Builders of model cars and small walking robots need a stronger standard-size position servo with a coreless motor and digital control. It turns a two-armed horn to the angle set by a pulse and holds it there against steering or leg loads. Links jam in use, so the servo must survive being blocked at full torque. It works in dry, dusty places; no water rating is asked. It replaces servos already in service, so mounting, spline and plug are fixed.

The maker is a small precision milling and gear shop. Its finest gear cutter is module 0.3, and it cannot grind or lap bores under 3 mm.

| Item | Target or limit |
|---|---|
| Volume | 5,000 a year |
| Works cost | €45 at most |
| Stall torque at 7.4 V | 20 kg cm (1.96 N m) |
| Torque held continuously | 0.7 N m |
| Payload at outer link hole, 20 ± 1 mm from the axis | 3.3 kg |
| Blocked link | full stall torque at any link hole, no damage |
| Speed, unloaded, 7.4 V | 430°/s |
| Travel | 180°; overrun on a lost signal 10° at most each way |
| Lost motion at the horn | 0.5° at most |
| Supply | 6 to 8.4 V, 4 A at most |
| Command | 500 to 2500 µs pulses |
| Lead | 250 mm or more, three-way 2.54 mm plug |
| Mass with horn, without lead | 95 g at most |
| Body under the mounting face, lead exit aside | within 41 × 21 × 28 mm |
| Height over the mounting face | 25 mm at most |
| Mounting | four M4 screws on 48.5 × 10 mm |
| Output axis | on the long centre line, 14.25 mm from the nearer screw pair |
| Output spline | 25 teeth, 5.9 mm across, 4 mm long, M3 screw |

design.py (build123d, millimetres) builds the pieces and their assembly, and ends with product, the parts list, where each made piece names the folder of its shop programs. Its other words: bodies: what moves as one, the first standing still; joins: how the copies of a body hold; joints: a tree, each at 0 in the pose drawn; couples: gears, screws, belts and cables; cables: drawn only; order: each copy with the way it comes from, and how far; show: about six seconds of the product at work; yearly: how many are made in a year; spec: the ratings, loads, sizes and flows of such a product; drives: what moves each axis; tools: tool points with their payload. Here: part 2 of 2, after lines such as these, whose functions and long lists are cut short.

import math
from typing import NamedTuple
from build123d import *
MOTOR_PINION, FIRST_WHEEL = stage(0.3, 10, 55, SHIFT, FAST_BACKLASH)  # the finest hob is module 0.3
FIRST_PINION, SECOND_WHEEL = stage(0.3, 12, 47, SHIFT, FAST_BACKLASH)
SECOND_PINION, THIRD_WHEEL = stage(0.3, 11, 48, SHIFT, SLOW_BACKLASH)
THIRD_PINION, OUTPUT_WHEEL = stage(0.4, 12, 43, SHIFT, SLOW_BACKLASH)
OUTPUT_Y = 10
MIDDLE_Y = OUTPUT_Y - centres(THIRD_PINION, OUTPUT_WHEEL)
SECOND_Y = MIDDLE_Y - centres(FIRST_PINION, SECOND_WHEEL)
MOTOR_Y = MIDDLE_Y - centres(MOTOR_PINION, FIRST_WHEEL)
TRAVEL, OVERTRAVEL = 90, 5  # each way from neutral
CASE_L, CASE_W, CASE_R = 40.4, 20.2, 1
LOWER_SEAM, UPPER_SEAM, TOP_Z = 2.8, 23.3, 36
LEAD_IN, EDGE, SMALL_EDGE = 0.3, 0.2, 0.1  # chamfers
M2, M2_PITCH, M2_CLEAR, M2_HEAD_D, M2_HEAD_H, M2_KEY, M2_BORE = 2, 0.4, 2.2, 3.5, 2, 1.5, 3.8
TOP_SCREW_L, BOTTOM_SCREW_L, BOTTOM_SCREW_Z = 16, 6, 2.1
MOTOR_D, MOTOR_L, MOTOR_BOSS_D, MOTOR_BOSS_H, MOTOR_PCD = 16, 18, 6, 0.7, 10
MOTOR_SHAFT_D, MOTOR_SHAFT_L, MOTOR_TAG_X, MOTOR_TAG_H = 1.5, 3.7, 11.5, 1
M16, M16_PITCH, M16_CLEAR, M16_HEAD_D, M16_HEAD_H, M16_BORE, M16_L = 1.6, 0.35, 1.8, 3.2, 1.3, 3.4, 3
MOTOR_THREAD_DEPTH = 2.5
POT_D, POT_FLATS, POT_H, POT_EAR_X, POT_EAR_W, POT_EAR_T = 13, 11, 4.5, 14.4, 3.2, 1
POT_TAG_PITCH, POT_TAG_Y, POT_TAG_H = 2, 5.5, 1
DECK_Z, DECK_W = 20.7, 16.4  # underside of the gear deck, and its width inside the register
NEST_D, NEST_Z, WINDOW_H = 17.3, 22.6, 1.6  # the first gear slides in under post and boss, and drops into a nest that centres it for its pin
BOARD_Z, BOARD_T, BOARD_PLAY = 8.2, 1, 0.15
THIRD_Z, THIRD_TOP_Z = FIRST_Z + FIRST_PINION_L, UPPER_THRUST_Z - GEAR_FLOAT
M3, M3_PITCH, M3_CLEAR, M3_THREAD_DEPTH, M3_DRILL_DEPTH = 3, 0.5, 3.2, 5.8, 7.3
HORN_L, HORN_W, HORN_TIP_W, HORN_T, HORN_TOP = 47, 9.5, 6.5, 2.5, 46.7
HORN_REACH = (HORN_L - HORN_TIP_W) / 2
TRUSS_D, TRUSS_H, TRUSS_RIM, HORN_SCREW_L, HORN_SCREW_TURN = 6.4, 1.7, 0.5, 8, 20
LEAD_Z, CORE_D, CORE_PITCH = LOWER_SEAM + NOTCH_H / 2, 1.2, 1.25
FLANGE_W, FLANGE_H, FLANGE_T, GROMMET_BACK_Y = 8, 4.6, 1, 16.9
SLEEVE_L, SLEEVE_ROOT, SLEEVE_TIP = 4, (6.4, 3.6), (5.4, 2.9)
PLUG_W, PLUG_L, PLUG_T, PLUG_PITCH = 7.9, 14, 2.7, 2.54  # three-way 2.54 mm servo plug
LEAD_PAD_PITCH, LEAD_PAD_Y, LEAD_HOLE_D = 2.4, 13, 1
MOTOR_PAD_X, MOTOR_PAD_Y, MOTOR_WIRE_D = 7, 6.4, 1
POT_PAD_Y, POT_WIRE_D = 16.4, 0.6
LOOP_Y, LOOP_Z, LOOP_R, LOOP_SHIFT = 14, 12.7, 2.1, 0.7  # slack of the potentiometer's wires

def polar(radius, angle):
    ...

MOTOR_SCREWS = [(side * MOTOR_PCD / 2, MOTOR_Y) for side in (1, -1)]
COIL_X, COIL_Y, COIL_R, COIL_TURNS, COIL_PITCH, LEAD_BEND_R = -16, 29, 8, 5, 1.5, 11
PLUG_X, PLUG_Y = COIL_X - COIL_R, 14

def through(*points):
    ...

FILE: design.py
def lead_core(k, finish):
    """From its pad under the board, through the grommet and round the coil to the plug; k is -1, 0 or 1."""
    x, radius, quarters = k * CORE_PITCH, COIL_R + k * CORE_PITCH, 4 * COIL_TURNS + 1
    top = CORE_D / 2 + COIL_PITCH * quarters / 4
    points = [
        ((k * LEAD_PAD_PITCH, LEAD_PAD_Y, BOARD_Z), (0, 0, -1)),
        ((x, GROMMET_BACK_Y, LEAD_Z), (0, 1, 0)),
        ((x, CASE_L / 2 + FLANGE_T + SLEEVE_L, LEAD_Z), (0, 1, 0)),
        ((-LEAD_BEND_R, COIL_Y + radius, top + CORE_D / 4), (-1, 0, 0)),
    ]
    for step in range(quarters + 1):
        dx, dy = polar(1, (step + 1) * math.pi / 2)
        points.append(((COIL_X + radius * dx, COIL_Y + radius * dy, top - COIL_PITCH * step / 4), (-dy, dx, 0)))
    points.append(((PLUG_X - x, COIL_Y - COIL_R, CORE_D / 2), (0, -1, 0)))
    points.append(((PLUG_X - k * PLUG_PITCH, PLUG_Y, PLUG_T / 2), (0, -1, 0)))
    return {"d": CORE_D, "finish": finish, "through": through(*points)}


def motor_wire(side, finish):
    z = DECK_Z - MOTOR_L - MOTOR_TAG_H / 2 - 0.1
    return {"d": MOTOR_WIRE_D, "finish": finish, "through": through(
        ((side * MOTOR_TAG_X / 2, MOTOR_Y, z), (0, 1, 0)),
        ((side * MOTOR_PAD_X, MOTOR_PAD_Y - (BOARD_Z - z), z), (0, 1, 0)),
        ((side * MOTOR_PAD_X, MOTOR_PAD_Y, BOARD_Z), (0, 0, 1)),
    )}


def pot_wire(k, finish):
    """With one loop, which lets the board come out of the case to be soldered."""
    x = k * POT_TAG_PITCH
    return {"d": POT_WIRE_D, "finish": finish, "through": through(
        ((x, OUTPUT_Y + POT_TAG_Y, DECK_Z - POT_H - POT_TAG_H), (0, 0, -1)),
        ((x, LOOP_Y + LOOP_R, LOOP_Z), (0, 0, -1)),
        ((x, LOOP_Y, LOOP_Z - LOOP_R), (0, -1, 0)),
        ((x + LOOP_SHIFT / 2, LOOP_Y - LOOP_R, LOOP_Z), (0, 0, 1)),
        ((x + LOOP_SHIFT, LOOP_Y, LOOP_Z + LOOP_R), (0, 1, 0)),
        ((x + LOOP_SHIFT, POT_PAD_Y, LOOP_Z), (0, 0, -1)),
        ((x, POT_PAD_Y, BOARD_Z + BOARD_T), (0, 0, -1)),
    )}


def male(size, pitch, length):
    return [{"male": True, "d": size, "pitch": pitch, "from": [0, 0, 0], "to": [0, 0, -length]}]


def hinge(name, y, **more):
    return {"name": name, "type": "hinge", "on": "case", "moves": name, "at": [0, y, THIRD_Z], "axis": [0, 0, 1], **more}


def mesh(follows, drive, pinion, wheel, between):
    return {"follows": follows, "drive": drive, "ratio": -wheel.teeth / pinion.teeth, "between": between}


def put(*copies, way=(0, 0, 1), travel=25):
    return {"put": list(copies), "from": list(way), "travel": travel}


def numbered(piece, *numbers):
    return [f"{piece}-{n}" for n in numbers]


BELOW = (0, 0, -1)
ALUMINIUM, HORN_ALLOY, BRASS, ACETAL = "aluminium 6061-T6", "aluminium 7075-T6", "brass C360", "acetal (POM)"
GEAR_STEEL, TOUGH_STEEL = "case-hardening steel 16MnCr5", "alloy steel 42CrMo4"
BLACK, RED = "#232325 anodised aluminium", "#e02a32 anodised aluminium"
MOTOR = "coreless motor 16 x 18, D shaft 1.5, 7.4 V, 2 ohm, 26000 rpm, stall 9.5 mN m at 3.7 A"
POTENTIOMETER = "servo potentiometer 13 mm, 5k linear, 220 deg, D shaft 3"
BEARING = "ball bearing 686 6 x 13 x 3.5, open, static 440 N"
STALL_TORQUE = 1.96  # N m, 20 kg cm

product = {
    "name": "20 kg coreless digital servo with 25T horn",
    "yearly": 5000,
    "pieces": {
        "Top cover": {"folder": "top_cover", "material": ALUMINIUM, "finish": BLACK},
        "Middle case": {"folder": "middle_case", "material": ALUMINIUM, "finish": BLACK},
        "Bottom cover": {"folder": "bottom_cover", "material": ALUMINIUM, "finish": BLACK},
        "Horn": {"folder": "horn", "material": HORN_ALLOY, "finish": RED},
        "Label": {"folder": "label", "material": "PET", "finish": "#ee2a4c plastic"},
        "Output gear": {"folder": "output_gear", "material": GEAR_STEEL, "finish": "steel"},
        "Third wheel": {"folder": "third_wheel", "material": GEAR_STEEL, "finish": "steel"},
        "Third pinion": {"folder": "third_pinion", "material": GEAR_STEEL, "finish": "steel"},
        "Second wheel": {"folder": "second_wheel", "material": GEAR_STEEL, "finish": "steel"},
        "Second pinion": {"folder": "second_pinion", "material": GEAR_STEEL, "finish": "steel"},
        "First wheel": {"folder": "first_wheel", "material": TOUGH_STEEL, "finish": "steel"},  # as sold: the brass pinion loads it with 6 N
        "First pinion": {"folder": "first_pinion", "material": GEAR_STEEL, "finish": "steel"},
        "Motor pinion": {"folder": "motor_pinion", "material": BRASS, "finish": "brass"},
        "Coupling": {"folder": "coupling", "material": ACETAL, "finish": "white plastic"},
        "Bush": {"folder": "bush", "material": BRASS, "finish": "brass"},
        "Deck bush": {"folder": "deck_bush", "material": BRASS, "finish": "brass"},
        "Control board": {"folder": "control_board", "material": "FR4", "finish": "green plastic"},
        "Foam pad": {"folder": "foam_pad", "material": "foam", "finish": "dark grey foam"},
        "Grommet": {"folder": "grommet", "material": "rubber NBR", "finish": "black rubber"},
        "Motor": {"bought": MOTOR, "material": "steel, nickel plated", "finish": "nickel", "grams": 17.5,
                  "threads": [{"male": False, "d": M16, "pitch": M16_PITCH, "from": [x, 0, 0], "to": [x, 0, -MOTOR_THREAD_DEPTH]} for x, _ in MOTOR_SCREWS]},
        "Motor shaft": {"bought": MOTOR, "material": "stainless steel", "finish": "steel", "grams": 0.3},
        "Potentiometer": {"bought": POTENTIOMETER, "material": "PBT", "finish": "black plastic", "grams": 1.2},
        "Potentiometer shaft": {"bought": POTENTIOMETER, "material": "brass", "finish": "brass", "grams": 0.7},
        "Bearing inner ring": {"bought": BEARING, "material": "bearing steel", "finish": "ground steel", "grams": 0.6},
        "Bearing outer ring": {"bought": BEARING, "material": "bearing steel", "finish": "ground steel", "grams": 1.4},
        "Middle pin": {"bought": "hardened dowel pin 2 m6 x 16, steel, ISO 8734", "material": "hardened steel, 60 HRC", "finish": "ground steel", "grams": 0.39},
        "Stop pin": {"bought": "hardened dowel pin 2 m6 x 5, steel, DIN 6325", "material": "hardened steel, 60 HRC", "finish": "ground steel", "grams": 0.12},
        "O-ring": {"bought": "ORING 6x0.8", "material": "rubber NBR", "finish": "black rubber"},
        "Top screw": {"bought": "socket cap screw M2 x 16, small head 3.5", "material": "stainless steel", "finish": "stainless steel", "grams": 0.45, "threads": male(M2, M2_PITCH, TOP_SCREW_L)},
        "Bottom screw": {"bought": "socket cap screw M2 x 6, small head 3.5", "material": "stainless steel", "finish": "stainless steel", "grams": 0.25, "threads": male(M2, M2_PITCH, BOTTOM_SCREW_L)},
        "Small screw": {"bought": "ISO7045 M1.6x3"},
        "Horn screw": {"bought": "truss head screw M3 x 8, head 6.4, cross recess", "material": "steel", "finish": "blackened steel", "grams": 0.6, "threads": male(M3, M3_PITCH, HORN_SCREW_L)},
        "Plug": {"bought": "servo plug for supply and signal, 3 ways, 2.54 mm, keyed, crimp contacts, 12 V DC, 3 A, 5 A peak", "material": "PA6", "finish": "black plastic", "grams": 0.5},
    },
    "bodies": {
        "case": ["Middle case-1"],
        "output": ["Output gear-1", "Stop pin-1", "Coupling-1", "Horn-1", "Horn screw-1", "Bottom screw-5", "Potentiometer shaft-1", "Bearing outer ring-1", "Bearing inner ring-2"],
        "third gear": ["Third pinion-1", "Third wheel-1", "Middle pin-1"],
        "second gear": ["Second pinion-1", "Second wheel-1"],
        "first gear": ["First pinion-1", "First wheel-1"],
        "rotor": ["Motor shaft-1", "Motor pinion-1"],
    },
    "joins": [
        ["Bush-1", "Middle case-1", "press"],
        ["Bush-2", "Top cover-1", "press"],
        ["Bush-3", "Top cover-1", "press"],
        ["Deck bush-1", "Middle case-1", "press"],
        ["Middle pin-1", "Third pinion-1", "glue"],  # retaining compound, which takes up the play of the bore
        ["Stop pin-1", "Output gear-1", "glue"],  # retaining compound
        ["Coupling-1", "Output gear-1", "press"],
        ["Coupling-1", "Potentiometer shaft-1", "press"],
        ["Motor pinion-1", "Motor shaft-1", "glue"],  # retaining compound; the flat carries the torque
        # the teeth carry the torque; each wheel is pressed on with retaining compound, which fills the play on the flanks
        ["First wheel-1", "First pinion-1", "press"],
        ["Second wheel-1", "Second pinion-1", "press"],
        ["Third wheel-1", "Third pinion-1", "press"],
        ["Bearing outer ring-1", "Output gear-1", "press"],
        ["Bearing outer ring-2", "Top cover-1", "press"],
        ["Label-1", "Top cover-1", "glue"],
        *[[pad, "Bottom cover-1", "glue"] for pad in numbered("Foam pad", 1, 2, 3)],
    ],
    "joints": [
        hinge("output", OUTPUT_Y, range=[-TRAVEL, TRAVEL]),  # the controller's range; the stop pin meets the ends of its track 5 deg further on
        hinge("third gear", MIDDLE_Y),
        hinge("second gear", SECOND_Y),
        hinge("first gear", MIDDLE_Y),
        hinge("rotor", MOTOR_Y),
    ],
    "couples": [
        mesh("third gear", "output", THIRD_PINION, OUTPUT_WHEEL, ["Third pinion-1", "Output gear-1"]),
        mesh("second gear", "third gear", SECOND_PINION, THIRD_WHEEL, ["Second pinion-1", "Third wheel-1"]),
        mesh("first gear", "second gear", FIRST_PINION, SECOND_WHEEL, ["First pinion-1", "Second wheel-1"]),
        mesh("rotor", "first gear", MOTOR_PINION, FIRST_WHEEL, ["Motor pinion-1", "First wheel-1"]),
    ],
    # Behind 0.1 ohm of bridge and lead the stalled motor takes 3.5 A at 7.4 V, and gives 9 mN m.
    # The train passes 67% with worn grease: 9 x 337 x 67% = 2 N m; freshly greased it passes 78%.
    # Unloaded, at 0.3 A: 24300 rpm / 337 = 430 deg/s, or 0.14 s for 60 deg.
    # Holding the rated torque takes 0.8 A at most, smooth at 80 kHz: 1.3 W, which warms the winding by 40 K and the case by 25 K.
    "drives": [{"joint": "output", "by": ["Motor-1", "Motor shaft-1"], "rated": 0.7, "peak": STALL_TORQUE, "speed": 430, "brake": False}],
    # The payload asks 0.66 N m at the outer hole; the servo stalls there at 9.9 kg
    "tools": [{"on": "Horn-1", "at": [HORN_REACH, OUTPUT_Y, HORN_TOP], "payload_kg": 3.3}],
    # Rails
    #   VBAT  6 to 8.4 V, 4 A at most: from the host, by the plug and the lead's middle core (22 AWG) to J1.2; back by the black core
    #   +3V3  3.3 V, 10 mA: from regulator U2, for the controller U1 and the potentiometer
    # Loads and inputs
    #   motor          bridge Q1 to Q4 (12 A), its gates driven both ways by U3, with dead time by diodes; J2, two 24 AWG wires
    #   motor current  shunt R1 under the bridge, read in each pulse by U1's converter, pin 3
    #   potentiometer  U1's converter, pin 2; J3, three 30 AWG wires
    #   command        500 to 2500 us pulses; the lead's white core to J1.3, and through R2 to U1's timer, pin 4
    # A servo has no holding brake or stop button: the host stops it by cutting VBAT; without pulses the bridge shorts the motor, which damps it.
    # U1 holds the current to 3.5 A, sums its square, and cuts it back to 0.8 A after 2 s of stall, or when its own sensor passes 70 C.
    # That, the position loop and the range are its firmware, which is not written here
    "cables": [
        lead_core(-1, "white plastic"), lead_core(0, "light grey plastic"), lead_core(1, "black plastic"),
        motor_wire(1, "red plastic"), motor_wire(-1, "black plastic"),
        pot_wire(1, "red plastic"), pot_wire(0, "white plastic"), pot_wire(-1, "black plastic"),
    ],
    # Teeth, pins and O-ring are greased, and every screw goes in with threadlocker. The lead is threaded through its grommet and has
    # its plug before it is soldered, and the wires are soldered to the board before it goes in; the steps leave these out
    "order": [
        put("Middle case-1"),
        put("Bush-1"),
        put("Deck bush-1"),
        {"group": "first gear", "steps": [put("First pinion-1"), put("First wheel-1", way=BELOW, travel=5)]},
        {"put": ["@first gear"], "path": [[0, 0, UPPER_SEAM - NEST_Z + SMALL_EDGE], [25, 0, 0]]},
        {"group": "motor", "steps": [put("Motor-1", "Motor shaft-1"), put("Motor pinion-1", travel=5)]},
        put("@motor", way=BELOW),
        put(*numbered("Small screw", 1, 2)),
        put("Potentiometer-1", "Potentiometer shaft-1", way=BELOW, travel=32),
        put(*numbered("Small screw", 3, 4), way=BELOW),
        {"group": "second gear", "steps": [put("Second pinion-1"), put("Second wheel-1", way=BELOW, travel=5)]},
        put("@second gear"),
        {"group": "output gear", "steps": [
            put("Output gear-1"), put("Stop pin-1"), put("Coupling-1", way=BELOW), put("Bearing inner ring-1", "Bearing outer ring-1", way=BELOW)]},
        put("@output gear"),  # at neutral, its stop pin in line with the flat of the potentiometer's shaft
        {"group": "third gear", "steps": [put("Third pinion-1"), put("Third wheel-1", travel=5), put("Middle pin-1")]},
        put("@third gear"),  # its pin runs down through the first gear into the deck bush
        {"group": "top cover", "steps": [
            put("Top cover-1"), put("Bush-2", "Bush-3", way=BELOW), put("O-ring-1", way=BELOW), put("Bearing inner ring-2", "Bearing outer ring-2", way=BELOW)]},
        put("@top cover"),
        put(*numbered("Top screw", 1, 2, 3, 4)),
        put("Control board-1", way=BELOW),
        put("Grommet-1", way=BELOW),
        {"group": "bottom cover", "steps": [put("Bottom cover-1"), put(*numbered("Foam pad", 1, 2, 3))]},
        put("@bottom cover", way=BELOW),
        put(*numbered("Bottom screw", 1, 2, 3, 4), way=BELOW),
        put("Label-1"),
        put("Horn-1"),
        put("Horn screw-1"),
        put("Bottom screw-5", way=(1, 0, 0)),  # pinches the horn's hub
        put("Plug-1"),  # it lies loose at the end of the lead
    ],
    "show": [
        {"move": {"output": TRAVEL}, "seconds": 1.2},
        {"move": {"output": -TRAVEL}, "seconds": 2},
        {"move": {"output": 45}, "seconds": 1.3},
        {"move": {"output": -30}, "seconds": 0.9},
        {"move": {"output": 0}, "seconds": 0.6},
    ],
    "spec": {"grams": 80, "volts": 7.4, "watts": 26, "loads": [
        {"joint": "output", "newton_metres": STALL_TORQUE},
        {"on": "Horn-1", "newtons": round(1000 * STALL_TORQUE / HORN_REACH), "way": [0, 1, 0], "at": [HORN_REACH, OUTPUT_Y, HORN_TOP - HORN_T / 2]},
    ]},
}
